**Kick-off: driverless reach truck for high racks**

Our dealers' customers run pallet stores with narrow aisles and cannot fill night shifts. They need a battery-electric reach truck that stacks by itself and can still be driven from a seat. We are a specialist maker and expect to sell 300 a year through dealers, whose own mechanics will service it.

**Work**
- Carry 1,600 kg at a 600 mm load centre, up to a fork height of 2,400 mm. Place 900 kg at 7,500 mm.
- Handle pallets of 1,165 x 1,165 mm and 1,200 x 1,000 mm, and Euro pallets from the 800 mm side. Forks must interchange to ISO 2328 class 2.
- Correct a sideways placing error of 70 mm either way with the truck standing still.
- Travel at 1.5 m/s, and climb 4 % ramps with full load.
- Raise empty forks at 660 mm/s and the full load at 350 mm/s.

**Building**
- Width at most 1,800 mm. Turning radius, about the middle of the load axle, at most 2,000 mm.
- Doors and mezzanines leave 4,400 mm. No part of the truck may exceed that when lowered, or while the forks rise to 2,400 mm.
- Mass with battery: 3,190 kg.
- Indoor halls and docks, -5 to 45 °C.

**Energy**
- 48 V, seven hours between charges at an average draw of 2.5 kW. It must charge without an attendant.

**Safety**
- ISO 3691-4 for driverless trucks, ISO 6055 for the driver's protection overhead.
- A raised load must come down by hand when power is lost.

**Cost**
- Factory cost below €60,000, so that dealers can offer it at about €110,000. We have no budget for large dedicated tooling at this volume.

Processes and suppliers are open.

**Design reasoning**

Lengths are in mm. Masses come from the design's own mass estimate: chassis 1,829 kg, reach carriage with outer mast 703, middle stage 366, inner stage 289, fork carriage with forks 371.

**1. Carry the load near the wheels, and reach only at the rack**

The mast rolls 534 along two legs. With it in, the load centre is 359 ahead of the load axle, a moment of 1,600 x 0.359 = 574 kg m.
- A counterbalanced truck with wheels under the mast would carry 1,600 x 0.915 = 1,464 kg m all the time, and need ballast that the mass target forbids.
- A fixed mast with legs straddling the pallet needs 1,200 + 2 x 313 = 1,826 before any clearance. The limit is 1,800.

Reached out, the fork face stands 133 beyond the leg covers, so wide pallets are picked up in front of the legs. Each load wheel is rated at 2,600 kg. Even at the point of tipping, a centred load gives (3,558 + 1,600) / 2 = 2,579 kg. Full side shift would add 1,600 x 80 / 1,140 = 112 kg to one of them and a 100 kg driver 50 more, 141 over its rating. The truck stands at the rack then, but the wheel's maker must confirm 2,741 kg at rest, or larger wheels go in.

The bumper's nose is an arc about the load axle's middle, which uses the turning circle fully.

**2. Reach 7.5 m from under a 4.4 m door**

A two-stage mast stretched to the door's height would have about 3,270 of stroke and lift 6,540: too little. Three stages give 2 x 2,800 + 2,655 = 8,255. A central ram lifts the carriage the first 2,655 before the mast grows, which serves the mezzanine.

The rails are stock 177.8 channel in S355. A specially rolled mast section would be slimmer for the same stiffness, but the cost aim decides for stock. The mast pays with 25 more depth and 17 more width a side.

**3. Three rams, one pump**

- Side rams, 50.8 bore: (366 + 2 x 2,260) x 9.81 = 47.9 kN on 4,054 mm², or 118 bar. The relief valve opens at 180.
- Central ram, 69.85 bore, behind 2:1 chains: 2 x 1,971 x 9.81 = 38.7 kN, or 101 bar.
- Side rods, 44.45: pin-ended over 3,035, each buckles at about 42 kN. At full height, with 1,050 kg, it carries 18.6 kN.
- Leaf chains: two of 66.7 kN carry 22.2 kN, a factor of 6.
- Pump: 420 mm/s laden takes 51 l/min. At 118 bar that is 10 kW of oil power, from a 14 kW motor.

The rams draw 16.4 litres from a 29 litre tank. A 38 bore suction line keeps 80 l/min at 1.2 m/s for cold starts. A hand valve on the mast drains all three rams without power.

**4. A track that survives the reach rollers**

The load alone puts 1,600 x 9.81 x 1,404 / 568 / 2 = 19 kN on each front roller; the mast brings it to about 27 kN. Contact pressure is then about 800 MPa. S355 begins to yield near 600, so the track bars are 450 HB wear steel.

The 50/30 cylinder pulls 20 kN at 160 bar. Moving 3,329 kg up a 4 % slope takes 1.3 kN plus rolling drag.

Without power the reach spool shuts the cylinder in, and with the mast in a wide pallet would come down only as far as the legs. A hand pump on the bulkhead by the pedals, with its own hand valve, then pushes the mast out. That takes 1,963 mm² x 534 = 1.05 litres, or 42 strokes of 25 cm³, at about 10 bar. The rod side gives 0.67 litres back, so the pump's own litre of oil is enough.

**5. One driven and steered wheel**

- Traction: 37 N m through 20:1, less gear losses, gives a rated 680 N m, or 4.0 kN at the 343 wheel. A 4 % ramp takes 2.0 kN, and rolling at 2 % another 1.0 kN.
- Brake: 60 x 20 / 0.1715 = 7.0 kN at the tyre. Both load wheels have brakes too.
- Steering: a 100 N m gearmotor and a 76:19 gear pair give 380 N m after losses. Turning on the spot needs about 0.5 x 19.6 kN x 0.135 / 4 = 331 N m, with 2,000 kg assumed on the wheel.

The gearbox hangs from a slewing ring. The drive plate is faced and bored after welding, because its pilots set the gear centres.

**6. Correct the pallet, not the truck**

- Side shift is 80 each way. The pads' two loaded rows lie 294 apart and take 38 kN each from the load. Friction at 0.15 is about 14 kN; the 50/25 cylinder pulls 23.5.
- Tilt needs 15.7 kN x 0.744 = 11.7 kN m for the load. The 63 bore cylinder is rated at 19.5 on a 400 lever.
- Notches set the forks to 710, 615 or 520 outside.

**7. Energy that leaves sideways**

Four lithium iron phosphate modules hold 4 x 12.8 V x 400 Ah = 20.5 kWh; the shift takes 17.5. Pads on the left flank charge at 200 A. These cells must not be charged below 0 °C, so each module has a 200 W heater, which the charger feeds until the cells are at 5 °C. From -5 °C, 228 kg of modules at 1 kJ/kg K and 285 kg of steel case at 0.5 take 3,700 kJ: about 85 minutes at 800 W, less some 70 W that the case loses. The pack rolls out on two roller tracks, so a dealer needs no crane over the cab.

**8. Lines that follow the mast**

Five lines share one rolling loop between chassis and reach carriage. The 16 bore lift hose may bend to 102 inside; the loop gives 103, which sets the battery deck's height. On the mast, the lift rams' fixed lines are steel tube. Smaller hoses and the mast cable pass over pulleys at the mast head.

**9. Stopping on two channels**

Two contactors in series cut the 48 V to the motor controllers, each by its own safety channel, and a third output drops the traction brake. A scanner looks out of the bumper and one hangs from each leg cover. The controller limits the load by height through a pressure sensor.

**Making, at 300 a year**
- Chassis, mast and carriage: cut S355 plate and sawn stock, welded. Sliding hooks are milled, and pin holes drilled or reamed in line.
- Covers: laser-cut, bent sheet, with no press tools. Console, dash and shoulder cover are vacuum-formed ABS.
- Rams: honed tube and chromed rod, with cast iron glands and pistons.
- Gears and sheaves: turned 42CrMo4, the gears hobbed. Pulleys, clamps and pads: acetal.
- Oil tank: rotationally moulded.
- Bought: motors, gearbox, slewing ring, wheels, combined rollers, chains, forks, short cylinders, hand pump, valves, battery modules, sensors and controllers.

**Assembly**
1. Weld and paint chassis, guard and mast stages.
2. Fit load wheels, reach cylinder, valves, gearbox and tank; then cab floor, controllers, motors and pump.
3. Roll in the reach carriage, pin its cylinder and close the track with stops.
4. Roll in the battery; fit doors and the rest of the cab.
5. Fit bumper, leg covers, screen and roof housing.
6. Fit lift chains and side rams to the outer mast, nest the other stages into it, then fit carriage and forks.
7. Set the mast between the cheeks, shim it plumb, bolt it, then ream and dowel.

For service, a floor hatch opens over oil filler and filter.

**Check against the brief**
- 1,600 kg to 2,400: to be tested. The load chart allows it to 3,000 of lift.
- 900 kg at 7,500: to be tested. Forks reach 8,310, and the chart allows 1,050 kg.
- Pallets and fork class: met. Set to 520, the forks fit the 600 between a Euro pallet's outer blocks; 710 serves the wider pallets, and the carriage is 407 high, as class 2 asks.
- Sideways correction: met, 80 against 70.
- 1.5 m/s: met to rounding; 500°/s at the wheel gives 1.497. 4 % ramp: met on torque; tyre grip to be tested.
- Lift speeds: 660 empty and 420 laden by calculation; to be tested.
- Width: met, 1,587 of 1,800. Turning radius: met, about 1,770 of 2,000.
- Height: met, 3,933 of the 4,400 over the ram bolts, and no more during 2,655 of free lift.
- Mass: missed. The estimate is 3,558 kg, 368 over; mast and reach carriage make up 1,358 of it. Thicker tilt arms come on top, and the load wheels leave 2 x 2,600 - 5,158 = 42 kg for them, with a centred load and no driver. Question to the buyer: can the halls and mezzanines take 3,600 kg? If not, mast and reach carriage must be worked out lighter, and the load chart with them; the chassis needs its weight to hold 1,600 x (0.359 + 0.534) = 1,429 kg m with the mast out.
- Seven hours: met at 2.5 kW with a new, warm pack, using 85 % of it, but missed once ageing or cold takes more than 15 %: larger modules, or a pack life agreed with the buyer, must settle that; to be tested at -5 °C. Unattended charging: met by the pads, and below 0 °C by the modules' heaters, which add about 85 minutes from -5 °C.
- -5 to 45 °C: to be tested. There is no oil cooler; the oil's heat balance at 45 °C must show whether one is needed.
- ISO 3691-4 and ISO 6055: to be tested.
- Lowering without power: met by the hand valve, in about 8 minutes at 2 l/min. With the mast in, a wide pallet is stopped just above the legs, the hand pump pushes the mast out in 42 strokes, and the valve lowers the rest.
- Cost: not costed; the parts must be priced against €60,000 before release. Stock channel, cut plate and bought drives serve it. Large tooling: none, only moulds for the tank and three covers.

Weak spots:
- The mast may lean about 130 at full lift, by estimate. Its bending must be worked out, and reach and tilt corrected for it.
- The tilt arms' outer weld corner may see about 220 MPa at full side shift, and needs a fatigue test. A ground weld stands about half that over two million lifts, and a crack drops the load: the arms must be thicker, by a sum still to be done, and will weigh more. They can only grow inward, where little more than 11 would part the shift cylinder's lugs, so these must be laid out anew with them.
- Carriage rollers press the S355 rails at roughly 630 MPa, above the 600 where yielding begins: the rails need harder steel or the rollers wider treads, and then an endurance test.
- Nothing latches the tilt; the controller must lift 200 first to keep the fork tips off the floor.

I have yet to put the thicker tilt arms into the model below. They, the rails, the load wheels and the pricing hold up its release; the mass and the pack's life wait for the buyer's answer.

design.py (build123d, millimetres) builds the pieces and their assembly, and ends with product, the parts list, where each made piece names the folder of its shop programs. Its other words: bodies: what moves as one, the first standing still; joins: how the copies of a body hold; joints: a tree, each at 0 in the pose drawn; stops: copies that meet at the end of a range; loops: pins that close a linkage; couples: gears, screws, belts and cables; rolls: how it runs on the floor; cables: drawn only; order: each copy with the way it comes from, and how far; show: about six seconds of the product at work; along: threaded on before the wire is fixed; carries: the load of its use; yearly: how many are made in a year; spec: the ratings, loads, sizes and flows of such a product; drives: what moves each axis; tools: tool points with their payload; unit: two parts of one bought reducer or screw; tolerances: datums, sizes and fits that matter, by piece. Part 1 of 7:

FILE: design.py
"""Driverless moving-mast reach truck, 1,600 kg. x across, y from the nose toward the forks, z up."""
import math
from functools import cache
from typing import NamedTuple

from build123d import *


# Stock plate and sheet
T2, T3, T5, T6, T10, T13, T16, T19, T25, T32, T38, T51, T76 = 1.9, 3.04, 4.76, 6.35, 9.53, 12.7, 15.88, 19.05, 25.4, 31.75, 38.1, 50.8, 76.2

# Travel of the axes
REACH, MAST_STROKE, FREE_LIFT, SHIFT = 534, 2800, 2655, 80  # 2 x 2,800 + 2,655 = 8,255 of lift
TILT = (-2, 4)
# Lift, and the kg at 600 that the master controller allows up to it by the manifold's pressure sensor: reached out on a 4 % slope (ISO 22915-3), with the mast's bending
LOAD_CHART = {3000: 1600, 4000: 1500, 5000: 1350, 6000: 1250, 7000: 1150, 8255: 1050}

# Chassis
HALF, AXLE_Y, NOSE_ANGLE, CORNER_R = 610, 1660, 17.5, 50  # the nose is an arc about the middle of the load axle
INSIDE = HALF - T5
BELLY, LEG_TOP, SILL, FLANK_TOP = 62, 230, 478, 1100
BASE_TOP = BELLY + T19
CAB_END = 550
BULK_Y = CAB_END - T13
SWEEP = [(0, SILL), (100, 490), (214, 530), (312, 578), (407, 642), (513, 730), (650, 855), (747, 950), (875, 1062), (960, 1096), (1070, FLANK_TOP)]  # the red skin's top edge, along the skin from the nose
LEG_X, LEG_W, LEG_H, LEG_BOX_END, LEG_END = 480, 101.6, 152.4, 1500, 1790
LEG_FACE = LEG_X + T32 + LEG_W
TRACK_Z, TRACK_GAP, TRACK_END = (BELLY + LEG_TOP) / 2, LEG_TOP - BELLY - 2 * T25, LEG_END - 15  # two bars on each leg are the reach track
LOAD_WHEEL_D, LOAD_WHEEL_W, LOAD_WHEEL_X = 285, 100, 520
TURNING_R, EDGE_T, EDGE_H, BUMPER_HALF, BUMPER_ANGLE, BUMPER_CORNER, BUMPER_END = 1768, 8, 18, 665, 15, 170, 405
BUMPER_LOW, BUMPER_TOP, SLOT_HALF, SLOT_LOW, SLOT_TOP = 45, 170, 490, 80, 145
LEG_COVER_Y, LEG_COVER_LOW, WIDTH = 1252, 100, 1587
LEG_COVER = [(LEG_FACE + 4, LEG_COVER_Y), (690, LEG_COVER_Y, 8), (690, 1430, 8), (WIDTH / 2, 1660, 8), (WIDTH / 2, 1715, 8), (740, 1820, 8), (LEG_X, 1820)]
SCANNER_AT, SCANNER_SHELF, SCANNER_H, SCANNER_BODY = (730, 1690), 130, 82, 50

# Drive unit and hydraulic supply
STEER_Y, DRIVE_WHEEL_D, DRIVE_WHEEL_W, LAYSHAFT_X = 275, 343, 135, 100
HUB_Z = DRIVE_WHEEL_D / 2
BEVEL_RATIO, HELICAL_RATIO, PLANETARY_RATIO = 5, 4, 60
MODULE, RING_TEETH, PINION_TEETH, BACKLASH, GEAR_W, GEAR_BORE, PINION_W, PINION_HUB, PINION_H = 4, 76, 19, 0.3, 27, 110, 25, 50, 52
PINION_X = MODULE * (RING_TEETH + PINION_TEETH) / 2
ENCODER_ANGLE, ENCODER_EARS, ENCODER_H = 10 * 360 / RING_TEETH, 58, 56  # the steering encoder's pinion stands ten teeth from the motor's
GEAR_Z, SLEW_H, FACED = 385, 35, 1  # the drive plate's seats are faced this deep after welding
SLEW_Z = GEAR_Z + GEAR_W
PINION_Z, PINION_RECESS = GEAR_Z + 1.5, (35.5, 7)
DRIVE_Z = SLEW_Z + SLEW_H - FACED
DRIVE_TOP = DRIVE_Z + T25
MOTOR_Z, MOTOR_H, BRAKE_H = DRIVE_TOP - FACED, 200, 66.3
BRAKE_TOP = MOTOR_Z + MOTOR_H + BRAKE_H
SLEW_SEAT, STEER_SEAT, CLAMP_HOLES = 272, 156, [(-170, 165), (-170, 500), (205, 160), (205, 500)]
SLEW_PILOT, MOTOR_PILOT, STEER_PILOT, PILOT_H = 200, 180, 88, 4
MOTOR_EARS, STEER_EARS = 120, 66  # radii of the bolt circles
RIB_X = (-232, 250)
PUMP_AT, PUMP_SHELF, MOUNT_H, PUMP_EARS = (385, 340), 300, 25, 125
PUMP_Z = PUMP_SHELF + T13 + MOUNT_H
TANK_AT, TANK_SIZE, TANK_WALL, TANK_R, TANK_SHELF = (-403, 262), (314, 320, 262), 4, 25, 172  # 29 litres; the rams draw 16.4
TANK_Z = TANK_SHELF + T6
SUMP_L, SUMP_H, STRAP_FOOT, STRAP_HOLE = 184, TANK_Z - BASE_TOP, 28, 17  # the sump stands on the base plate, the rest on the shelf
TANK_PORTS, FITTING_H = [(92, -106), (-87, -106)], 35  # filler and return filter, over the sump
SUCTION_Z, PUMP_PORT_Z = 140, PUMP_Z - 80  # the suction leaves the sump's front wall, 90 under the lowest oil level
OIL_HATCH, HATCH_LAP = (-528, -272, 118, 188), 24  # the floor's opening over filler and filter
FAN_AT, FAN_SIZE, FAN_HOLES = (340, 620), (120, 38), 105

# Cab
LID_Z, SEAT_Z, SEAT_Y, POST_X, POST_END = 760, 856, 320, 500, 240
COVER_X, COVER_GAP, COVER_TURN = -150, 6, 16.5
COVER_SWEEP = [(0, LID_Z), (122, 866), (215, 948), (300, 1022)]
FLOOR_TOP = SILL + T6
HOOD_Z, HOOD_END, DASH_EDGE, CONSOLE_Z, SHOULDER_Z, DIVIDER_X = 1095, 908, 1165, 1190, 1262, 120
HOOD_TOP = HOOD_Z + T6
CONSOLE_X, CONSOLE_Y, CONSOLE_R, CONSOLE_GAP = -256, 184, 80, 1.5
SHELL, SLEEVE_H = 4, 5  # wall of the formed covers, and their screws' sleeves
STICKS = [(x, 650) for x in (-220, -160, -100)]
PEDALS = [(-470, y) for y in (230, 330, 430)]
STOP_Y, STOP_Z, PANEL_HOLE = 440, 1135, 22.5  # IEC 60947-5-1 mounting hole
VENT_Z, GRIP_Z, WALL_SCREWS_Y = 1062, (1560, 1938), (285, 788)
DASH_SLOPE, DASH_R = [(610, 1140), (848, 1182)], 35
WHEEL_SLOPE = 38  # the console's face that carries the steering wheel
GUARD_LOW, GUARD_TOP, GUARD_END, CAMERA_Z = 2020, 2110, 480, 2060
ROOF_Z = GUARD_TOP - T10
HOUSING_LOW, HOUSING_TOP, GASKET, GASKET_FREE = 2122, 2358, 3, 4  # spacers stop the lid when its foam is squeezed by a quarter
HOUSING_FLOOR = HOUSING_LOW + T5
HOUSING_HALF = [(200, 100, 80), (INSIDE, 100, 130), (INSIDE, GUARD_END)]
HOUSING = [(-x, *rest) for x, *rest in reversed(HOUSING_HALF)] + [(0, -135, 130)] + HOUSING_HALF
LIDAR_Y, PEDESTAL_H, LAMP_Z, RING_Y, STRIP_Y = 3, 20, 2237, 342, 458
ANTENNA_AT = (130, 380)
LID_CAP_X, SPEAKER_AT, SLOT_POST_ANGLE = 260, (-497, 455), 14
SCREEN_BACK, SCREEN_Y, SCREEN_LOW, SCREEN_TOP, SCREEN_DEPTH, SCREEN_LEAN = -555, (205, 530), 1432, 1703, 60, 12
SCREEN_TUBE, TUBE_WALL = (-530, 265), 3.175
BUTTONS = [(-529, 1628), (-520, 1558), (-511, 1488)]

# Battery
BED_Z, BED_H, BED_Y, GUIDE_TOP = 345, 40, (583, 872), 450  # the deck is high enough for the lift hose to roll under it
BED_TOP, BED_SCREWS = BED_Z + T13, (-520, -200, 200, 520)
PACK_X, PACK_Z, PACK_END, PACK_TOP = INSIDE - T13, BED_TOP + BED_H, 905, 1020
PACK_FLOOR, PACK_LID = PACK_Z + T19, PACK_TOP + T6
CELLS_X, CELL_SIZE = (-432, -144, 144, 432), (280, 310, 500)
PACK_Y = (CAB_END + PACK_END) / 2
CELL_TOP, POLE_X, POLE_H = PACK_FLOOR + CELL_SIZE[2], 60, 10
HOOK_HOLE_Z, POCKET_X, POCKET_Z = PACK_TOP - 55, 520, CELL_TOP + 5
SOCKET_AT, SOCKET_SIZE, PLUG_Z, PLUG_NOSE = (440, 765), (150, 100, 56), PACK_LID + 30, (100, 44, 40)  # the plug lies under the hood, and is pulled from behind the battery
MAIN_D, GLAND_D, GLAND_H, GLAND_NUT_H = 20, 32, 26, 4.5  # leads of 120 mm2, and their M32 glands
LOCKS, LOCK_WASHER = [(x, 900) for x in (-420, -200)], 5

# Reach carriage
BUFFER_H, SPARE, ROLLER_PLAY, REACH_PLAY = 15, 3, 0.3, 0.5  # the buffers meet before the cylinder's ends, which have stroke to spare
CHEEK_X, CHEEK_Y, DECK_Y = 413.5, (CAB_END + BUFFER_H, 1245), (572, 1225)
REACH_ROLLERS = (615, LEG_END - BUFFER_H - REACH - TRACK_GAP / 2 + ROLLER_PLAY)
DECK_TOP = BELLY + T25
REACH_X, REACH_Z, REACH_BASE_Y, REACH_ROD_Y = -362, 135, 380, 1080
LUG_Z, LUG_BOLT, DOWEL_D, DOWEL_L = (310, 640), 55, 20, 60

# Mast
RAIL_D, RAIL_T, RAIL_GAP, RAIL_Y, OUTER_X, MAST_TOP = 177.8, 12.7, 3, 1015, 312, 3930  # stock channel as stiff as a rolled mast profile is 25 deeper and 17 wider a side
OUTER_W, MIDDLE_W, INNER_W = 44.45, 63.5, 44.45  # the middle stage has no room for cross ties, so its rails are the widest
RAIL_END, MAST_Y = RAIL_Y + RAIL_D, RAIL_Y + RAIL_D / 2
MIDDLE_X = OUTER_X - OUTER_W - RAIL_GAP
INNER_X = MIDDLE_X - MIDDLE_W - RAIL_GAP
CARRIAGE_X = INNER_X - INNER_W - RAIL_GAP
OUTER_Z = DECK_TOP + T25
MIDDLE_Z = OUTER_Z + T10 + T25
INNER_Z = MIDDLE_Z + T10 + T38
OUTER_TOP, HEAD_Z, HEAD_TIE_Z, BRACE_Z, BRACE_SLOPE, ANCHOR_TIE_Z, TIE_Y, TIE_END = 3865, 3872, 3662, 3135, 18, 2325, 800, 1150
TIE_X, TIE_INSIDE, HEAD_X, HOLDER_Z = OUTER_X + T19, 259, 295, 3527
BOW_X, BOW_Y, GUARD_X, GUARD_H = 178, 745, 60, 130  # the head tie bows out round the lift hose's pulley
MIDDLE_ROLLERS, INNER_ROLLERS, CARRIAGE_ROLLERS = (225, 950), (270, 990), (285, 800)
SIDE_PLAY, STAGE_GAP, STUB_D, SPIGOT_D = 0.35, 5, 45, 40
HEAD_PAD_PLAY, HEAD_PAD_SCREWS = 0.5, (8.5, 23.5)  # pads in the heads of the outer and middle rails steady the next stage, above its rollers' highest place
RAM_X, RAM_Y, RAM_TUBE, RAM_BORE, RAM_ROD, RAM_COLLAR, RAM_THREAD, RAM_COLLAR_Z = 200, 965, 69.85, 50.8, 44.45, 82, 60, 3552
FREE_Y, FREE_TUBE, FREE_BORE, FREE_ROD, FREE_COLLAR, FREE_THREAD, FREE_COLLAR_Z, FREE_HEAD_Z, FREE_SHEAVE_Z = 1000, 82.55, 69.85, 50.8, 95, 74, 1720, 1825, 1950
BASE_H, PORT_Z, SOCKET, COLLAR_H, GLAND_IN, GLAND_OUT, PISTON_H = 65, 45, 20, 70, 30, 15, 100  # ram ends
PISTON_PILOT, PISTON_PILOT_H, RAM_GAP, LEAD_IN, LEAD_L = 25, 12, 0.3, 0.5, 2  # only the guide rings touch bore and rod; seals go over 14 degree lead-ins
GUIDE_T, GUIDE_H, GUIDE_PLAY, GLAND_GUIDE = 1.5, 10, 0.05, -24
PISTON_GUIDES = (SOCKET + GLAND_IN - COLLAR_H - LEAD_L - 4 - GUIDE_H, -78)  # with the piston against its gland, the upper ring is still 4 inside the honed bore
YOKE_Z, KEEPER_Z = FREE_COLLAR_Z - 120, FREE_SHEAVE_Z + 69
SHEAVE_Y, SHEAVE_Z, CHAIN_R, CHAIN_D, CHAIN_PITCH, CHAIN_LINKS = 950, 3795, 55.5, 15, 15.875, 79
SHEAVE_W, SHEAVE_TREAD, SHEAVE_RIM, SHIM, PIN_D = 30, 24, 62, 1, 25
BEARING_D, BEARING_W, SHEAVE_HUB, SNAP_RING = 47, 30, 21.6, (45.2, 52, 1.5)  # SL04 5005-PP, held in the sheave's hub by its two snap rings
SHEAVE_CHEEK_X, FORK_GAP, PULLEY_W = 108, 45, 33
CHAIN_X = SHEAVE_CHEEK_X + T13 + SHIM + BEARING_W / 2
FREE_CHAIN_X = FORK_GAP / 2 + T10 + SHIM + BEARING_W / 2
# Hoses that flex are SAE 100R18, 210 bar: bores of 6, 12 and 16 may bend to 45, 89 and 102 inside
HOSE_D, RAM_HOSE_D, MAIN_HOSE_D, RETURN_D, SUCTION_D = 12.2, 21, 26, 30, 50  # outside; bores of 6, 12, 16, 19 and 38
BEND_R = {HOSE_D: 52, RAM_HOSE_D: 100, MAIN_HOSE_D: 116, SUCTION_D: 160}  # of their centre lines
FEED_TUBE, MAIN_TUBE, MAST_CABLE_D, LINE_PITCH = 16, 20, 8, 15  # fixed runs are steel tube with a 2 mm wall
FERRULE_D, FERRULE_L = 32, 40  # where the lift hose of the reach loop joins its tubes
HOSE_X = [SHEAVE_CHEEK_X - (PULLEY_W + s * LINE_PITCH) / 2 for s in (1, -1)]
FREE_HOSE_X, FREE_HOSE_R, TENSION_R, TENSION_W, TENSION_Z = (2 - LINE_PITCH, 2, LINE_PITCH), 61, 80, 35, 1830
LIFT_PULLEY_Y, LIFT_PULLEY_Z, LIFT_PULLEY_W, LIFT_PULLEY_RIM, RAM_HOSE_R, CABLE_R, STUD_SHOULDER, STUD_SPIGOT = 902, 3760, 35, 108, 100, 104, 4.2, 20
LIFT_PULLEY_X = SHEAVE_CHEEK_X - LIFT_PULLEY_W - 0.5
RAM_HOSE_X, CABLE_X = LIFT_PULLEY_X + 12.7, LIFT_PULLEY_X + 29.2
CLAMP_X, CLAMP_Z, CLAMP_SCREW, LIFT_CLAMP_H, TWIN_CLAMP_H, PINCH = HOSE_X[0] + FREE_HOSE_X[1], 600, 27, 26, 17, 0.6  # clamps squeeze their lines by PINCH
# x and diameter of what follows the reach: two carriage hoses, the lowering valve's drain, the lift hose and the mast cable
LOOP = [*[(-152 + k * LINE_PITCH, HOSE_D) for k in range(3)], (-96, MAIN_HOSE_D), (-72, 12)]
LOOP_H, UPPER_CLIP, DECK_CLIP, COMB_H, COMB_SCREWS = 13, CAB_END + 10, DECK_Y[0], 33, (-166, -58)
SLOT_Z, DECK_RUN = BED_Z - LOOP_H, DECK_TOP + LOOP_H
TENSION_X, TENSION_SCREW, TENSION_TRAVEL = -sum(HOSE_X) / 2 - TENSION_R, 40, 20
ENCODER_WAY, LIFT_ENCODER_WAY, TIE_WAY, HOLDER_WAY = (272, 892), (-110, 1025), (295, 975), (282, 975)
TROUGH_X, TROUGH_Y, TROUGH_Z, TROUGH_L, TROUGH_W, TROUGH_COVER_X, TROUGH_STAYS = -420, (928, 1188), 720, 1597, 72, -535, (900, 2150, 2450, 3560)
JUNCTION_X, JUNCTION_Y, JUNCTION_Z, JUNCTION_STAYS = 385, (1005, 1225), (750, 1635), (900, 1450)

# Fork carriage
FORK_L, FORK_T, FORK_W, FORK_OVER, FORK_TOP, FORK_HOOK_H = 1115, 45, 100, 710, 55, 32
FORK_SPREADS, NOTCH_W = (FORK_OVER, 615, 520), 16  # over both forks; 520 enters a Euro pallet's 800 side
FORK_FACE, FORKS_BETWEEN, FORK_TAPER = 1419, 486, 560
FORK_TIP, FORK_LOW = FORK_FACE + FORK_L, FORK_TOP - FORK_T
BAR_Y = FORK_FACE - FORK_T - T16
BAR_LOW, BAR_H, LIP, SHIFT_HALF = 86, 407, 13, 358  # ISO 2328 class 2A
BAR_TOP = BAR_LOW + BAR_H
BACKING_Y = BAR_Y - T19
PAD, PAD_L, PAD_W, PAD_SCREW, PAD_SUNK, PAD_PLAY = 10, 240, 30, 85, 3, 0.3  # the pads are greased, and shimmed to this play
TILT_FRONT = BACKING_Y - PAD - PAD_PLAY
TILT_Y, TILT_LOW, TILT_TOP, TILT_HALF = TILT_FRONT - T32, 97, 430, 383
PIVOT, PIVOT_D, TILT_Z, TILT_BASE_Y, TILT_ROD_Y, EYE_GAP = (1275, 690), 22, 290, 1116, 1304, 34
ARM_X = CARRIAGE_X - 2 * T25 - 1
CARRIAGE_Y, WEB_Y, ANCHOR_Z = 1040, 1190, 420
HOOK_X, HOOK_BACK, HOOK_TOP, HOOK_LOW, LOWER_HOOK_X, LOWER_HOOK_Z = 260, 1258, 472, 394, 50, 58
HOOK_SEAT, HOOK_LIP = TILT_TOP + PAD, TILT_Y - PAD - PAD_PLAY
SHIFT_Y, SHIFT_Z, SHIFT_CLOSED, JAW = 1328, 570, 296, 26  # the cylinder lies above the forks' hooks, which slide under it
SHIFT_BASE_X = HOOK_X - SHIFT_CLOSED - SHIFT
BACKREST_Y, BACKREST_W, BACKREST_TOP = BACKING_Y - 5, 40, 1000
ARCH_X, ARCH_Z = 80, 810  # where the leads' slack arches come down on the backrest's inner bars

X, Y, Z = Vector(1, 0, 0), Vector(0, 1, 0), Vector(0, 0, 1)
SIDES, CENTRE = (1, -1), [(0, 0)]
PITCH = {3: 0.5, 4: 0.7, 5: 0.8, 6: 1, 8: 1.25, 10: 1.5, 12: 1.75, 16: 2, 20: 2.5}
CLEARANCE = {3: 3.4, 4: 4.5, 5: 5.5, 6: 6.6, 8: 9, 10: 11, 12: 13.5, 16: 17.5, 20: 22}
DRILL_POINT = 0.5 / math.tan(math.radians(59))


# ---------------------------------------------------------------- sketches and features

def polar(r, angle, about=(0, 0)):
    return about[0] + r * math.cos(math.radians(angle)), about[1] + r * math.sin(math.radians(angle))


def ring(r, count, start=0, about=(0, 0)):
    return [polar(r, start + k * 360 / count, about) for k in range(count)]


def rect(u0, u1, v0, v1, r=0):
    return [(u0, v0, r), (u1, v0, r), (u1, v1, r), (u0, v1, r)]


def mirrored(half):
    """A symmetric outline from its right half."""
    return [*half, *[(-u, *rest) for u, *rest in reversed(half)]]


def corners(points, closed):
    """Each point of a line as (place, radius, way in, way out, signed turn)."""
    at = [Vector(p[0], p[1]) for p in points]
    for k, p in enumerate(points):
        before = (at[k] - at[k - 1]).normalized() if closed or k else None
        after = (at[(k + 1) % len(at)] - at[k]).normalized() if closed or k < len(at) - 1 else None
        before, after = after if before is None else before, before if after is None else after
        yield at[k], p[2] if len(p) > 2 else 0, before, after, math.atan2(before.cross(after).Z, before.dot(after))


def rounded(points, closed=True):
    """The lines and arcs through points (u, v) or (u, v, corner radius)."""
    stops = []
    for at, r, before, after, turn in corners(points, closed):
        leg = r * math.tan(abs(turn) / 2)
        stops.append((at - before * leg, at + after * leg, before))
    edges = []
    for k, (start, end, way) in enumerate(stops):
        if (end - start).length > 1e-6:
            edges.append(Edge.make_tangent_arc(start, way, end))
        following = stops[(k + 1) % len(stops)][0]
        if (closed or k < len(stops) - 1) and (following - end).length > 1e-6:
            edges.append(Edge.make_line(end, following))
    return edges


def inset(points, by, closed=False):
    """The parallel line, to the left."""
    moved = []
    for at, r, before, after, turn in corners(points, closed):
        way = (before + after).normalized()
        to = at + Vector(-way.Y, way.X) * (by / math.cos(turn / 2))
        moved.append((to.X, to.Y, r - math.copysign(1, turn) * by if r else 0))
    return moved


def band(points, t):
    """The section of a bent sheet that lies to the left of a line."""
    return [*points, *reversed(inset(points, t))]


def prism(way, at, length, points):
    """An outline in (y, z), (x, z) or (x, y), drawn out along X, Y or Z."""
    plane = Plane.YZ if way == X else Plane.XZ if way == Y else Plane.XY
    return Solid.extrude(Face(Wire(rounded(points))).moved(Location(way * at) * plane.location), way * length)


def slab(way, at, length, points, mode=Mode.ADD):
    add(prism(way, at, length, points), mode=mode)


def cut(way, at, length, points):
    slab(way, at, length, points, Mode.SUBTRACT)


def block(x0, x1, y0, y1, z0, z1, r=0, mode=Mode.ADD):
    slab(Z, z0, z1 - z0, rect(x0, x1, y0, y1, r), mode)


def rods(places, way, d, length, mode=Mode.ADD):
    add([Solid.make_cylinder(d / 2, length, Plane(Vector(at), z_dir=way)) for at in places], mode=mode)


def rod(at, way, d, length):
    rods([at], way, d, length)


def bores(places, way, d, length):
    rods(places, way, d, length, Mode.SUBTRACT)


def bore(at, way, d, length):
    bores([at], way, d, length)


def reliefs(places, way, length):
    """A torch leaves inside corners round; these let a square edge sit in them."""
    bores(places, way, 6, length)


def turned(profile, at=(0, 0, 0), way=Z, mode=Mode.ADD):
    """A profile of (radius, height) revolved about an axis."""
    solid = Solid.revolve(Face(Wire(rounded(profile))).moved(Plane.XZ.location), 360, Axis.Z)
    add(solid.moved(Plane(Vector(at), z_dir=way).location), mode=mode)


def drilled(at, way, d, depth):
    turned([(0, 0), (d / 2, 0), (d / 2, depth), (0, depth + d * DRILL_POINT)], at, way, Mode.SUBTRACT)


def blind_thread(at, way, d, depth):
    """A tapped hole whose tap drill runs two pitches deeper."""
    drilled(at, way, round(d - PITCH[d] + 0.01, 1), depth + 2 * PITCH[d])
    bore(at, way, d, depth)


def hexagon(across):
    return ring(across / math.sqrt(3), 6)


def nose_line(half, radius, angle, corner, end):
    """Down the left flank, round the nose and up the right flank."""
    apex = AXLE_Y - radius / math.cos(math.radians(angle))
    shoulder = apex + half * math.tan(math.radians(angle))
    return [(-half, end), (-half, shoulder, corner), (0, apex, radius), (half, shoulder, corner), (half, end)]


def body_line(end, by=0):
    return inset(nose_line(HALF, AXLE_Y, NOSE_ANGLE, CORNER_R, end), by)


def bumper_line():
    return nose_line(BUMPER_HALF, TURNING_R - EDGE_T, BUMPER_ANGLE, BUMPER_CORNER, BUMPER_END)


def on_flat(line, x):
    """Where the straight between a nose line's arc and its corner reaches x."""
    (_, y0, *_), (x1, y1, *_) = line[2], line[3]
    return x, y0 + (y1 - y0) * abs(x) / x1


def rising_edge(line, t, start, heights):
    """All that lies above the curved top edge of a bent sheet; heights are (distance along the sheet from start, z)."""
    path, curve = Wire(rounded(line, False)), Edge.make_spline([Vector(h) for h in heights])
    first = path.param_at_point(start) * path.length
    stations = [((first + p.X) / path.length, p.Y) for p in curve.positions([k / 90 for k in range(91)])]
    rails = [Edge.make_spline([path @ u + Z.cross(path % u) * by + Z * z for u, z in stations], parameters=list(range(91))) for by in (-2, t + 2)]
    return Solid.extrude(Face.make_surface_from_curves(*rails), Z * 1000)


def gear_outline(teeth, turn=0):
    """Involute spur teeth, 20 degrees, one of them centred on turn."""
    pitch, pressure = MODULE * teeth / 2, math.radians(20)
    base, tip, root = pitch * math.cos(pressure), pitch + MODULE, pitch - 1.25 * MODULE
    involute = lambda a: math.tan(a) - a
    half = lambda r: math.degrees((math.pi * MODULE - BACKLASH) / 4 / pitch + involute(pressure) - involute(math.acos(min(base / r, 1))))
    radii = [max(base, root) + (tip - max(base, root)) * (k / 5) ** 1.5 for k in range(6)]
    at, edges = lambda r, a: Vector(polar(r, a)), []
    for a in (turn + k * 360 / teeth for k in range(teeth)):
        for s in SIDES:
            edges.append(Edge.make_spline([at(r, a + s * half(r)) for r in radii]))
            if base > root:
                edges.append(Edge.make_line(at(root, a + s * half(base)), at(base, a + s * half(base))))
        edges.append(Edge.make_three_point_arc(at(tip, a - half(tip)), at(tip, a), at(tip, a + half(tip))))
        edges.append(Edge.make_three_point_arc(at(root, a + half(root)), at(root, a + 180 / teeth), at(root, a + 360 / teeth - half(root))))
    face = Face(Wire.combine(edges)[0])
    return face.fillet_2d((0.5 if base > root else 0.38) * MODULE, [v for v in face.vertices() if Vector(v).length < root + 0.01])


# ---------------------------------------------------------------- places

def place(at, way=Z, across=None):
    """Puts a piece's z along way, and its x along across."""
    return Plane(Vector(at), x_dir=across or (Y if abs(way.X) > 0.9 else X), z_dir=way).location


def spot(where, x=0, y=0, z=0):
    return (where * Pos(x, y, z)).position


def under(places, points, z):
    """Seats at height z under each of some places, pointing up their z."""
    return [p * Pos(u, v, z) * Rot(180, 0, 0) for p in places for u, v in points]


def both(z):
    """A flat piece on the right, and turned over on the left; z is its middle."""
    return [Pos(), Pos(0, 0, 2 * z) * Rot(0, 180, 0)]


def cover_line():
    r, half = AXLE_Y - COVER_GAP, math.radians(COVER_TURN / 2)
    corner = (r * math.tan(half), COVER_GAP)
    return [(COVER_X, BULK_Y - 2), (COVER_X, 215, 60), (-34, COVER_GAP, 25), (*corner, r), polar(corner[0] + 22, COVER_TURN, corner)]


STEER = Pos(0, STEER_Y, 0)
STEER_MOTOR, PINION = Pos(PINION_X, STEER_Y, MOTOR_Z), Pos(PINION_X, STEER_Y, PINION_Z)
STEER_ENCODER = STEER * Rot(0, 0, ENCODER_ANGLE) * Pos(PINION_X, 0, DRIVE_TOP)
PUMP = Pos(*PUMP_AT, PUMP_Z)
TANK = Pos(*TANK_AT, TANK_Z)
LID_TOP = HOUSING_TOP + GASKET + T6
AXLES = [place((s * LEG_X, AXLE_Y, LOAD_WHEEL_D / 2), X * s) for s in SIDES]
WHEEL_IN = LOAD_WHEEL_X - LEG_X
WHEEL_BRAKE_HOLES = [polar(85, a) for a in (-25, 25, 155, 205)]
STAYS = [place((*on_flat(body_line(CAB_END, T5 - T13), s * 535), BUMPER_TOP - T6 - T25), Z, Vector(polar(1, s * NOSE_ANGLE - 90))) for s in SIDES]
STAYS += [place((s * x, y, BUMPER_TOP - t - T25), Z, X * s) for x, y, t in ((INSIDE + T13, 330, T6), (LEG_FACE, 620, T5), (LEG_FACE, 1180, T5)) for s in SIDES]
STAY_HOLE = 22
SCANNERS = [place((0, -52, BUMPER_TOP - T6), -Z)] + [place((s * SCANNER_AT[0], SCANNER_AT[1], SCANNER_SHELF), -Z, Y) for s in SIDES]
FLOOR_TABS = [place((-INSIDE + T5, y, SILL - T13)) for y in (280, 472)] + [place((-290, BULK_Y, SILL - T13), Z, -Y), place((RIB_X[0] + T19, 80, SILL - T13))]
LID_TABS = [place((x, BULK_Y, LID_Z - T6 - T13), Z, -Y) for x in (-120, 470)] + [place((POST_X, 190, LID_Z - T6 - T13), Z, -X)]
SHOULDER_TABS = [place((x, y, SHOULDER_Z - T6 - T13), Z, way) for y, way in ((CAB_END, Y), (HOOD_END, -Y)) for x in (150, 575)]
WALL_TABS = [place((INSIDE - T5, y, SHOULDER_Z - T6), -X, -Z) for y in WALL_SCREWS_Y]  # hang from the shoulder plate
TABS, TAB_HOLE = FLOOR_TABS + LID_TABS + SHOULDER_TABS + WALL_TABS, 22
STEERING_WHEEL = place((-352, 360, 1262), Vector(math.sin(math.radians(WHEEL_SLOPE)), 0, math.cos(math.radians(WHEEL_SLOPE))), Y)
DASH_UP = Vector(0, DASH_SLOPE[0][1] - DASH_SLOPE[1][1], DASH_SLOPE[1][0] - DASH_SLOPE[0][0]).normalized()
DRIVER_STOP, KEY_SWITCH = (place(Vector(35, *DASH_SLOPE[0]) + DASH_UP.cross(X) * along + DASH_UP * DASH_R, DASH_UP) for along in (75, 165))
STOPS = [place((s * (INSIDE + T2), STOP_Y, STOP_Z), X * s) for s in SIDES] + [Pos(s * 637, 1080, BUMPER_TOP) for s in SIDES] + [DRIVER_STOP]
SPEAKER = place((*SPEAKER_AT, SCREEN_LOW), -Z)
FAN = place((COVER_X + T3, *FAN_AT), X)
FAN_SCREWS = [(a * FAN_HOLES / 2, b * FAN_HOLES / 2) for a in SIDES for b in SIDES]
BUTTON_PLACES = [place((x, SCREEN_Y[0], z), -Y) for x, z in BUTTONS]
SCREEN = place((SCREEN_BACK + SCREEN_DEPTH + (SCREEN_TOP - SCREEN_LOW) / 2 * math.tan(math.radians(SCREEN_LEAN)), sum(SCREEN_Y) / 2, (SCREEN_TOP + SCREEN_LOW) / 2),
               Vector(math.cos(math.radians(SCREEN_LEAN)), 0, math.sin(math.radians(SCREEN_LEAN))), Y)
CAMERAS = [place((0, T5, CAMERA_Z), -Y)] + [place((s * INSIDE, 435, CAMERA_Z), X * s) for s in SIDES]
RING_LAMPS, STRIP_LAMPS = ([place((s * INSIDE, y, LAMP_Z), X * s) for s in SIDES] for y in (RING_Y, STRIP_Y))
BOARD, BOARD_SIZE, STANDOFF_H = Pos(330, 230, HOUSING_FLOOR + 10), (110, 80), 10
BOARD_HOLES = [(a * 50, b * 35) for a in SIDES for b in SIDES]
ROOF_FEET = [(s * x, y) for x, y in ((320, 170), (520, 420)) for s in SIDES]
RAMS = [place((s * RAM_X, RAM_Y, OUTER_Z), Z, X * s) for s in SIDES]
FREE_RAM = Pos(0, FREE_Y, INNER_Z) * Rot(0, 0, -30)
RAM_PISTON_TOP = RAM_COLLAR_Z + COLLAR_H - GLAND_IN - MAST_STROKE
FREE_PISTON_TOP = FREE_COLLAR_Z + COLLAR_H - GLAND_IN - FREE_LIFT / 2
RAM_BLEED, FREE_BLEED = RAM_PISTON_TOP - PISTON_H - 12 - OUTER_Z, FREE_PISTON_TOP - PISTON_H - 12 - INNER_Z
BONDED_SEAL = 1.5
PISTON_FACES = under(RAMS, CENTRE, RAM_PISTON_TOP - PISTON_H - OUTER_Z) + under([FREE_RAM], CENTRE, FREE_PISTON_TOP - PISTON_H - INNER_Z)
MAST_STUBS = [place((s * x, MAST_Y, z), X * s) for x, heights in ((MIDDLE_X, MIDDLE_ROLLERS), (INNER_X, INNER_ROLLERS), (CARRIAGE_X, CARRIAGE_ROLLERS)) for s in SIDES for z in heights]
REACH_STUBS = [place((s * (CHEEK_X + T25), y, TRACK_Z), X * s) for s in SIDES for y in REACH_ROLLERS]
STOP_PADS = [Pos(s * 133, 1160, z) for z in (OUTER_Z, MIDDLE_Z, INNER_Z) for s in SIDES]
HEAD_PADS = [place((s * (x - RAIL_T), MAST_Y, top - 15), X * -s, Y) for x, top in ((OUTER_X, OUTER_TOP), (MIDDLE_X, HEAD_Z + T51)) for s in SIDES]
BUFFERS = [place((s * (CHEEK_X + T25 / 2), CAB_END, 100), Y) for s in SIDES] + [place((s * (LEG_X - 22), LEG_END, TRACK_Z), -Y) for s in SIDES]
MAST_DOWELS = [place((s * (CHEEK_X + T25), MAST_Y, z + T38 / 2), X * -s) for s in SIDES for z in LUG_Z]
BEDS = [Pos(0, y, BED_TOP) for y in BED_Y]
SHEAVES = [place((s * CHAIN_X, SHEAVE_Y, SHEAVE_Z), X * s) for s in SIDES] + [place((s * FREE_CHAIN_X, FREE_Y, FREE_SHEAVE_Z), X * s) for s in SIDES]
TENSION = place((TENSION_X, SHEAVE_Y - CHAIN_R, TENSION_Z), Y)
SLIDE_Y = SHEAVE_Y - CHAIN_R - TENSION_W / 2 - T13
HANGER_Y = SLIDE_Y - T10
LIFT_PULLEY, PULLEY_STUD = (place((x, LIFT_PULLEY_Y, LIFT_PULLEY_Z), way) for x, way in ((LIFT_PULLEY_X, X), (SHEAVE_CHEEK_X, -X)))
STUD_L = SHEAVE_CHEEK_X - LIFT_PULLEY_X + 0.3
# clamps anchor the lines on each stage: their place on the face that they are screwed to, and each line's x and diameter
BOW_NOTCH, YOKE_FACE = LIFT_PULLEY_Y - RAM_HOSE_R - (RAM_HOSE_D - PINCH) / 2, FREE_Y - FREE_HOSE_R + (HOSE_D - PINCH) / 2
LIFT_CLAMPS = [place((CLAMP_X, BOW_NOTCH, HEAD_TIE_Z + 13), Y), place((CLAMP_X, RAIL_Y, CLAMP_Z), -Y)]
TWIN_CLAMPS = [place((TENSION_X - TENSION_R - sum(FREE_HOSE_X[:2]) / 2, SLIDE_Y, 2280), Y), place((-CLAMP_X, RAIL_Y, CLAMP_Z), -Y), place((0, YOKE_FACE, YOKE_Z + T25 / 2), -Y)]
LIFT_LINES, TWIN_LINES = [(RAM_HOSE_X - CLAMP_X, RAM_HOSE_D), (CABLE_X - CLAMP_X, MAST_CABLE_D)], list(zip(FREE_HOSE_X, (HOSE_D, HOSE_D, MAST_CABLE_D)))
WIRE_EYES, EYE_H = [place((280, 952, HEAD_Z), -Z, Y), Pos(-50, 1085, ANCHOR_Z + T25)], 36
# chain anchors: place at the underside of the plate that holds them, and its thickness
ANCHORS = [(Pos(s * x, y, z), t) for x, y, z, t in ((CHAIN_X, SHEAVE_Y - CHAIN_R, ANCHOR_TIE_Z, T38), (CHAIN_X, SHEAVE_Y + CHAIN_R, INNER_Z, T32),
                                                     (FREE_CHAIN_X, FREE_Y - CHAIN_R, FREE_COLLAR_Z - T32, T32), (FREE_CHAIN_X, FREE_Y + CHAIN_R, ANCHOR_Z, T25)) for s in SIDES]
ANCHOR_TOP, ANCHOR_STUD, NUT_H, LOCK_NUT_H = 100, 28, 14.8, 8
REAR_PAD_Z, LOW_PAD_Z = TILT_TOP - 21, TILT_LOW + 18  # these two rows take the load's moment
PADS = [place((s * HOOK_X, y, z), way) for y, z, way in ((TILT_Y + T32 / 2, TILT_TOP, Z), (TILT_Y, REAR_PAD_Z, -Y), (TILT_FRONT, TILT_TOP - 70, Y), (TILT_FRONT, LOW_PAD_Z, Y)) for s in SIDES]
NIPPLES = [place((s * HOOK_X, y, z), way) for y, z, way in ((TILT_Y + T32 / 2, HOOK_TOP, Z), (HOOK_BACK, REAR_PAD_Z, -Y), (TILT_Y, LOW_PAD_Z, -Y)) for s in SIDES]
JAW_HALF = EYE_GAP / 2 + T19
CYLINDER_PINS = [place((JAW_HALF, y, TILT_Z), -X) for y in (TILT_BASE_Y, TILT_ROD_Y)] + [place((REACH_X - JAW_HALF, REACH_BASE_Y, REACH_Z), X), place((REACH_X, REACH_ROD_Y, REACH_Z + JAW_HALF), -Z)]
CYLINDER_PINS += [place((x, SHIFT_Y, SHIFT_Z + JAW_HALF), -Z) for x in (SHIFT_BASE_X, HOOK_X)]
PIVOT_PINS = [place((s * CARRIAGE_X, *PIVOT), X * -s) for s in SIDES]
SHEAVE_PINS = [place((s * SHEAVE_CHEEK_X, SHEAVE_Y, SHEAVE_Z), X * s) for s in SIDES]
FREE_PIN = place((FREE_CHAIN_X + BEARING_W / 2, FREE_Y, FREE_SHEAVE_Z), -X)
CLEVIS_GRIP, PIVOT_GRIP, SHEAVE_GRIP, FREE_GRIP = 2 * JAW_HALF, CARRIAGE_X - ARM_X + 0.6, 2 * (T13 + SHIM) + BEARING_W, 2 * FREE_CHAIN_X + BEARING_W
PIN_ENDS = [p * Pos(0, 0, grip) for pins, grip in ((SHEAVE_PINS, SHEAVE_GRIP), ([FREE_PIN], FREE_GRIP), (PIVOT_PINS, PIVOT_GRIP), (CYLINDER_PINS, CLEVIS_GRIP), ([PULLEY_STUD], STUD_L)) for p in pins]
PIN_ENDS += [FREE_PIN * Rot(180, 0, 0), *under([PINION], CENTRE, PINION_RECESS[1])]
FORKS = [Pos(s * (FORK_OVER - FORK_W) / 2, 0, 0) for s in SIDES]
LATCH, LATCH_D = Pos(0, BAR_Y + T16 / 2, BAR_TOP + FORK_HOOK_H), 20
LUGS = [place((s * (CELLS_X[-1] + POLE_X), PACK_Y, CELL_TOP + POLE_H), Z, way) for s, way in zip(SIDES, (-Y, X))]
LID_SLOT, COLLAR_DEPTH = rect(-18, 18, -42, 42, 12), 10  # the socket's collar lines the lid's slot
GLANDS = [Pos(*at, HOOD_TOP) for at in ((290, 606), (240, 578), (330, 755))]  # grip the battery's leads where they enter the contactor bay
CHARGE_D, LEAD_CLAMP_H = 16, 21
LEAD_CLAMPS, CHARGE_LINES = [place((x, 859, HOOD_Z), -Z, Y) for x in (160, -400)], [(-9, CHARGE_D), (9, CHARGE_D)]
BULKHEAD_CAP = place((-145, BULK_Y, 1075), -Y)
POST_FACE = SHIFT_HALF + T10
COMBS = [place((0, UPPER_CLIP + T16 / 2, BED_Z), -Z), Pos(0, DECK_CLIP + T16 / 2, DECK_TOP)]
# grommets, each on the face of its panel
GROMMET, TROUGH_GROMMET, TANK_GROMMET, SUMP_GROMMET, TROUGH_HOLES = (25, 32), (32, 40), (38, 45), (48, 56), (60, 110)  # bore and hole
TANK_GROMMETS = [TANK * Pos(*at, TANK_SIZE[2]) for at in TANK_PORTS]
SUCTION, ELBOW = place((TANK_AT[0] + TANK_PORTS[0][0], TANK_AT[1] - TANK_SIZE[1] / 2, SUCTION_Z), -Y), 30
PANEL_GROMMETS = [place((552, POST_END - 2, 1180), Y), place((DIVIDER_X + T5, 730, 1130), X), *[Pos(*at, HOUSING_FLOOR) for at in ((550, 190), SCREEN_TUBE, (80, 200))]]
TROUGH_GROMMETS = [place((TROUGH_X, 975, TROUGH_Z + k * TROUGH_L + z), X) for k, z in enumerate(TROUGH_HOLES)]
RIVET_NUTS = [place((TROUGH_X - TROUGH_W + 14, y, TROUGH_Z + k * TROUGH_L + z), Y * s) for k in (0, 1) for y, s in zip(TROUGH_Y, (-1, 1)) for z in (800, 1450)]
RIVET_HOLE, RIVET_HEAD = 7, 0.6
SENSOR_TABS = (855, 648)
MANIFOLD, HAND_VALVE, HAND_THREAD = Pos(347, 1090, JUNCTION_STAYS[0] + T19), place((17, 0, 65), X), (20, 22)  # the emergency lowering valve, in the manifold's side


class Unit(NamedTuple):
    """A bought box on a flange: its name as sold, sizes, mass, screw, the places of its copies, and its keyed sockets or ports."""
    sold: str
    size: tuple
    grams: int
    screw: tuple
    places: list
    sockets: list = []
    socket_d: float = 14
    finish: str = "black plastic"

    @property
    def holes(self):
        (w, l, _), d = self.size, self.screw[0]
        return [(a * (w / 2 - 1.25 * d), b * (l / 2 - 1.25 * d)) for a in SIDES for b in SIDES if l > 100 or a == b]


def row(way, xs, y, z):
    return [(Vector(x, y, z), way) for x in xs]


FLANGE, SOCKET_H = 6, 8
TRAVEL_SENSOR = "magnetic safety speed encoder 24 V, two channels, PL d, with screw-in magnet"
UNITS = {
    "Inverter": Unit("three-phase inverter 48 V 450 A, CAN", (200, 170, 70), 3900, (8, 16), [place((x, BULK_Y, 640), -Y) for x in (-30, 185)],
                     row(-Y, (60, 30, -30, -60), -85, 40) + row(Z, (0, 30, 60, -30, -60), 70, 70), 20),
    "Steering controller": Unit("steering motor controller 48 V 50 A, two channels, CAN", (140, 100, 50), 900, (6, 16), [place((375, BULK_Y, 650), -Y)],
                                row(-Y, (-35, -15), -50, 20) + row(Y, (-35, -15, 35), 50, 40)),
    "Valve block": Unit("hydraulic valve block, 4 proportional spools 24 V, relief 180 bar, 80 l/min, with oil temperature sensor, and ports for a hand pump on the reach section", (170, 110, 85), 9500, (8, 16), [place((-420, BULK_Y, 295), -Y)],
                        [(Vector(65, y, z), X) for y, z in ((26, 36), (0, 50), (26, 63), (0, 74), (-26, 45))] + row(-Y, (50, -50), -55, 62) + row(Y, (-45,), 55, 47) + row(Y, (30,), 55, 20) + row(Y, (-12, 14), 55, 36), 22, "zinc steel"),
    "Chassis node": Unit("safety I/O node 24 V, CANopen safety, 21 fused ports, two of them for safety encoders, and an Ethernet feed-through", (220, 100, 55), 1100, (6, 16), [place((90, BULK_Y, 385), -Y)],
                         row(-Y, range(-78, 79, 26), -50, 26) + row(-Y, range(-78, 79, 26), -50, 44) + row(-Y, (13, -13, -39, 39, -65), -50, 13) + [(Vector(-95, y, 44), -X) for y in (-24, 0, 20)]),
    "Contactor": Unit("main contactor 48 V 600 A, suppressed coil 24 V, with mirror contact", (110, 75, 85), 1800, (6, 12), [Pos(450, y, HOOD_TOP) for y in (685, 775)], row(Z, (22, -22), 15, 85) + row(Z, (0,), -22, 85), 22),
    "Stop node": Unit("safety I/O node 24 V, CANopen safety, PL e, two-channel inputs, three monitored two-pole 3 A outputs", (160, 70, 50), 550, (6, 12), [Pos(465, 862, HOOD_TOP)],
                      row(Z, range(-50, 51, 20), 0, 50) + row(Z, (40, -40), 22, 50)),
    "Main fuse": Unit("fuse block with a 500 A 80 V traction fuse and a 20 A converter fuse", (110, 40, 40), 280, (6, 12), [Pos(450, 610, HOOD_TOP)], row(Z, (-25, 25, 0), 0, 40), 22),
    "Steering fuse": Unit("fuse holder with 63 A 80 V fuse", (80, 24, 30), 80, (6, 16), [place((325, BULK_Y, 552), -Y)], row(-Y, (-15,), -12, 20) + row(Y, (15,), 12, 20)),
    "Converter": Unit("isolated DC/DC converter 48 V to 24 V 600 W, fused, with remote on/off", (170, 100, 50), 1300, (6, 12), [Pos(275, 830, HOOD_TOP)], row(Z, (30, -30, 0, -55, 55), 35, 50), 14, "aluminium"),
    "Master controller": Unit("vehicle master controller 24 V, two CAN buses and Ethernet", (190, 100, 45), 900, (6, 12), [Pos(275, 680, HOOD_TOP)],
                              row(Z, range(-60, 61, 30), 30, 45) + row(Z, range(-60, 61, 30), -30, 45), 16),
    "Computer": Unit("navigation computer 24 V 90 W, passively cooled", (240, 180, 70), 3200, (4, 10), [Pos(-300, 300, HOUSING_FLOOR)], row(Z, (60, 30, -60), 75, 70), 14, "aluminium"),
    "Safety controller": Unit("safety controller 24 V, two channels, PL d", (160, 100, 80), 600, (4, 10), [Pos(0, 330, HOUSING_FLOOR)], row(Z, (-40, 0, 40, 60), -30, 80), 14, "yellow plastic"),
    "Network switch": Unit("Ethernet switch 24 V, 10 sockets with PoE, and WLAN client with external antenna connector", (160, 90, 35), 500, (4, 10), [Pos(230, 390, HOUSING_FLOOR)],
                           row(Z, (-36, -12, 12, 36), -25, 35) + row(Z, (-36, -12, 12, 36), 25, 35) + row(Z, (60,), -25, 35) + row(Z, (60,), 25, 35)),
    "Battery manager": Unit("battery management unit 48 V 600 A, protection, thermistor inputs, contactor, a charge port with its own 250 A fuse and contactor, and heater outputs on the charger's side of that contactor", (220, 100, 80), 2600, (6, 16), [place((60, PACK_END - T13, PACK_TOP - 52), -Y)],
                            row(Z, (70, -70), -12, 80) + row(Z, (0,), 20, 80) + [(Vector(95, -13, z), X) for z in (68, 44, 20)], 22),
    "Pack fuse": Unit("covered fuse holder with a 630 A 80 V battery fuse, 20 kA", (110, 56, 40), 320, (6, 16), [place((270, CAB_END + T13, PACK_TOP - 52), Y)], [(Vector(s * 40, 0, 28), X * s) for s in SIDES], 22),
    "Battery socket": Unit("battery socket DIN 43589, 80 V 640 A, with charge and pilot contacts and a cable collar", SOCKET_SIZE, 1100, (6, 12), [Pos(*SOCKET_AT, PACK_LID)]),
    "Precharge unit": Unit("precharge unit 80 V: relay with 24 V coil, in series with a 10 ohm 50 W resistor", (90, 45, 40), 220, (5, 12), [place((562, 735, HOOD_TOP), Z, Y)], row(Z, (20, 0, -20), 0, 40)),
    "Travel encoder": Unit(TRAVEL_SENSOR, (80, 50, 13), 90, (4, 12), [Pos(0, STEER_Y, BRAKE_TOP)], row(Y, (0,), 25, 8), 9),
    "Charging plate": Unit("charging contact plate 48 V 200 A, two copper pads", (200, 104, 22), 1400, (4, 10), [place((-HALF, 480, 350), -X, Z)]),
    "Mast manifold": Unit("lift manifold 24 V, one seat valve for the side rams and one for the free-lift ram, check valves from both ram ports to a hand valve's cavity, pressure sensor and junction box",
                          (64, 100, 110), 3600, (6, 16), [MANIFOLD], [(Vector(0, 50, z), Y) for z in (30, 60, 90)] + [(Vector(0, y, 110), Z) for y in (-36, -12, 12, 36)] + row(-Z, (0,), 0, 0), 20, "zinc steel"),
    "Carriage valve": Unit("two-section solenoid valve 24 V, tilt and side shift, with junction box", (130, 60, 75), 2900, (6, 16), [Pos(0, 1135, ANCHOR_Z + T25)],
                           row(Z, (-15, 1, 17), -22, 75) + row(Y, (-36, -18, 18, 36), 30, 30) + row(Y, (-18, 0, 18, -36, 36), 30, 58), 14, "zinc steel"),
    "Mast encoder": Unit("draw-wire encoder 3 m, 24 V, CANopen", (90, 60, 80), 700, (6, 16), [place((292, 952, HEAD_TIE_Z + T38), Z, Y)], row(-X, (-30,), 20, 45)),

    "Lift encoder": Unit("draw-wire encoder 5 m, 24 V, CANopen", (110, 60, 100), 1100, (6, 16), [place((-50, RAIL_Y + T13, 3640), Y, Z)], row(-Y, (0,), -30, 20) + row(Y, (0,), 30, 20)),  # 3,120 is out with the forks down
    "Overhead sensor": Unit("ultrasonic and photoelectric overhead sensor 24 V", (110, 60, 45), 300, (6, 16), [place((60, RAIL_Y + T13, MAST_TOP - 35), Y)], row(Y, (0,), 30, 20)),
    "Pallet camera": Unit("3D pallet camera 24 V, Ethernet, with two switch inputs", (130, 18, 40), 400, (5, 12), [Pos(0, BACKING_Y + T19 / 2, 190)], row(Z, (-40, 40, -15), 0, 40)),
    "Horn": Unit("warning sounder 24 V 2 W", (100, 70, 40), 200, (6, 16), [place((430, BULK_Y, 400), -Y)], row(X, (35,), 0, 28)),
    "Reach pump": Unit("double-acting hand pump 25 cm3, 250 bar, with 1 litre tank, plug-in lever and four-way hand valve, closed in the middle", (110, 160, 120), 8000, (6, 16), [place((-435, BULK_Y, 785), -Y)],
                       row(-Y, (3, 29), -80, 36), 20, "zinc steel"),  # pushes the mast out without power; its ports stand over the valve block's
    "Home switch": Unit("inductive steering home switch 24 V, 8 mm range", (60, 24, 57), 90, (5, 12), [place((RIB_X[1], STEER_Y, 364), -X)], row(Y, (0,), 12, 22)),  # 3 from the gearbox's lobe when driving straight
}


class Screws(NamedTuple):
    """A set of like screws: the way that their shanks point, and where their heads bear."""
    standard: str
    d: int
    length: int
    seats: list


def pointing(way, points):
    return [place(p, -way) for p in points]


def seated(places, points, z):
    """Seats at height z over each of some places, pointing down their z."""
    return [p * Pos(u, v, z) for p in places for u, v in points]


CAP, BUTTON, BOLT, SUNK = "ISO4762", "ISO7380", "ISO4017", "ISO10642"
SCREWS = {
    "Axle screw": Screws(BOLT, 12, 25, seated(AXLES, CENTRE, WHEEL_IN + 85 + T6)),
    "Wheel brake screw": Screws(CAP, 10, 30, seated(AXLES, WHEEL_BRAKE_HOLES, T32 + 14)),
    "Wheel bolt": Screws(BOLT, 12, 35, pointing(X, [(4, *p) for p in ring(48, 5, 90, (STEER_Y, HUB_Z))])),
    "Ring gear screw": Screws(CAP, 10, 75, seated([STEER], [polar(77.5, 67.5 + 45 * k) for k in range(6)], SLEW_Z + SLEW_H - 4)),
    "Slewing ring screw": Screws(CAP, 10, 40, seated([STEER], ring(120, 8, 22.5), MOTOR_Z)),
    "Traction motor screw": Screws(CAP, 10, 30, seated([STEER], ring(MOTOR_EARS, 4, 45), MOTOR_Z + 14)),
    "Brake screw": Screws(CAP, 8, 80, seated([STEER], ring(72.5, 3, 90), BRAKE_TOP)),
    "Steering motor screw": Screws(CAP, 8, 25, seated([STEER_MOTOR], ring(STEER_EARS, 4, 45), 10)),
    "Steering encoder screw": Screws(CAP, 6, 20, seated([STEER_ENCODER], ring(ENCODER_EARS, 2, 90), 8)),
    "Pump motor screw": Screws(CAP, 10, 25, seated([PUMP], ring(PUMP_EARS, 4, 45), 14)),
    "Pump screw": Screws(CAP, 10, 30, under([PUMP], ring(64, 2), -14)),
    "Strap screw": Screws(BOLT, 6, 10, [TANK * Pos(0, s * (TANK_SIZE[1] / 2 + STRAP_HOLE), z + T3) for s, z in zip(SIDES, (0, -SUMP_H))]),
    "Floor screw": Screws(BUTTON, 8, 16, seated(FLOOR_TABS, [(TAB_HOLE, 0)], T13 + T6)),
    "Pedal screw": Screws(BUTTON, 6, 12, pointing(-Z, [(x + s * 90, y, FLOOR_TOP + FLANGE) for x, y in PEDALS for s in SIDES])),
    "Hatch screw": Screws(BUTTON, 6, 10, pointing(-Z, [(x - s * HATCH_LAP / 2, sum(OIL_HATCH[2:]) / 2, FLOOR_TOP + T3) for x, s in zip(OIL_HATCH, SIDES)])),
    "Fan screw": Screws(BUTTON, 4, 10, under([FAN], FAN_SCREWS, -T3)),
    "Cover screw": Screws(BUTTON, 8, 16, seated(LID_TABS, [(TAB_HOLE, 0)], T13 + T6)),
    "Seat screw": Screws(CAP, 8, 20, pointing(Z, [(x, SEAT_Y + s * 130, SEAT_Z - T6) for x in (60, 340) for s in SIDES])),
    "Shoulder screw": Screws(BUTTON, 8, 20, seated(SHOULDER_TABS, [(TAB_HOLE, 0)], T13 + T6 + SLEEVE_H)),
    "Wall screw": Screws(BUTTON, 8, 16, under(WALL_TABS, [(TAB_HOLE, 0)], -T5)),
    "Dash screw": Screws(BUTTON, 6, 12, pointing(-Z, [(x, y, HOOD_TOP + SLEEVE_H) for x in (-582, 102) for y in (568, 890)])),
    "Console screw": Screws(BUTTON, 6, 12, pointing(-Z, [(x, y, CONSOLE_Z + SLEEVE_H) for x, y in ((-585, 198), (-585, 523), (-270, 523))])),
    "Post cap screw": Screws(CAP, 5, 16, pointing(-Z, [(548, y, SHOULDER_Z + 10) for y in (310, 480)])),
    "Joystick screw": Screws(CAP, 5, 12, pointing(-Z, [(x, y + s * 32, HOOD_TOP + FLANGE) for x, y in STICKS for s in SIDES])),
    "Bumper screw": Screws(BUTTON, 10, 20, seated(STAYS[:4], [(STAY_HOLE, 0)], T25 + T6)),
    "Side guard screw": Screws(BUTTON, 10, 20, seated(STAYS[4:], [(STAY_HOLE, 0)], T25 + T5)),
    "Scanner screw": Screws(CAP, 5, 55, seated(SCANNERS, [(s * 44, 0) for s in SIDES], SCANNER_BODY)),
    "Leg cover screw": Screws(BUTTON, 10, 20, pointing(-Z, [(s * (LEG_X + T32 / 2), y, LEG_TOP + T6) for s in SIDES for y in (1290, 1380, 1470)])),
    "Housing screw": Screws(CAP, 8, 25, pointing(-Z, [(*p, HOUSING_FLOOR) for p in ROOF_FEET])),
    "Lid screw": Screws(BUTTON, 5, 25, pointing(-Z, [(s * x, y, LID_TOP + T10) for s in SIDES for x, y in ((280, 122), (560, 170), (570, 460), (280, 460))])),
    "Lidar screw": Screws(CAP, 5, 35, pointing(Z, [(*p, HOUSING_TOP + GASKET) for p in ring(28, 3, 90, (0, LIDAR_Y))])),
    "Ring lamp screw": Screws(BUTTON, 4, 8, under(RING_LAMPS, ring(72.5, 2, 90), -T2)),
    "Strip lamp screw": Screws(BUTTON, 4, 8, under(STRIP_LAMPS, ring(80, 2, 90), -T2)),
    "Board screw": Screws(CAP, 3, 6, seated([BOARD], BOARD_HOLES, 1.6)),
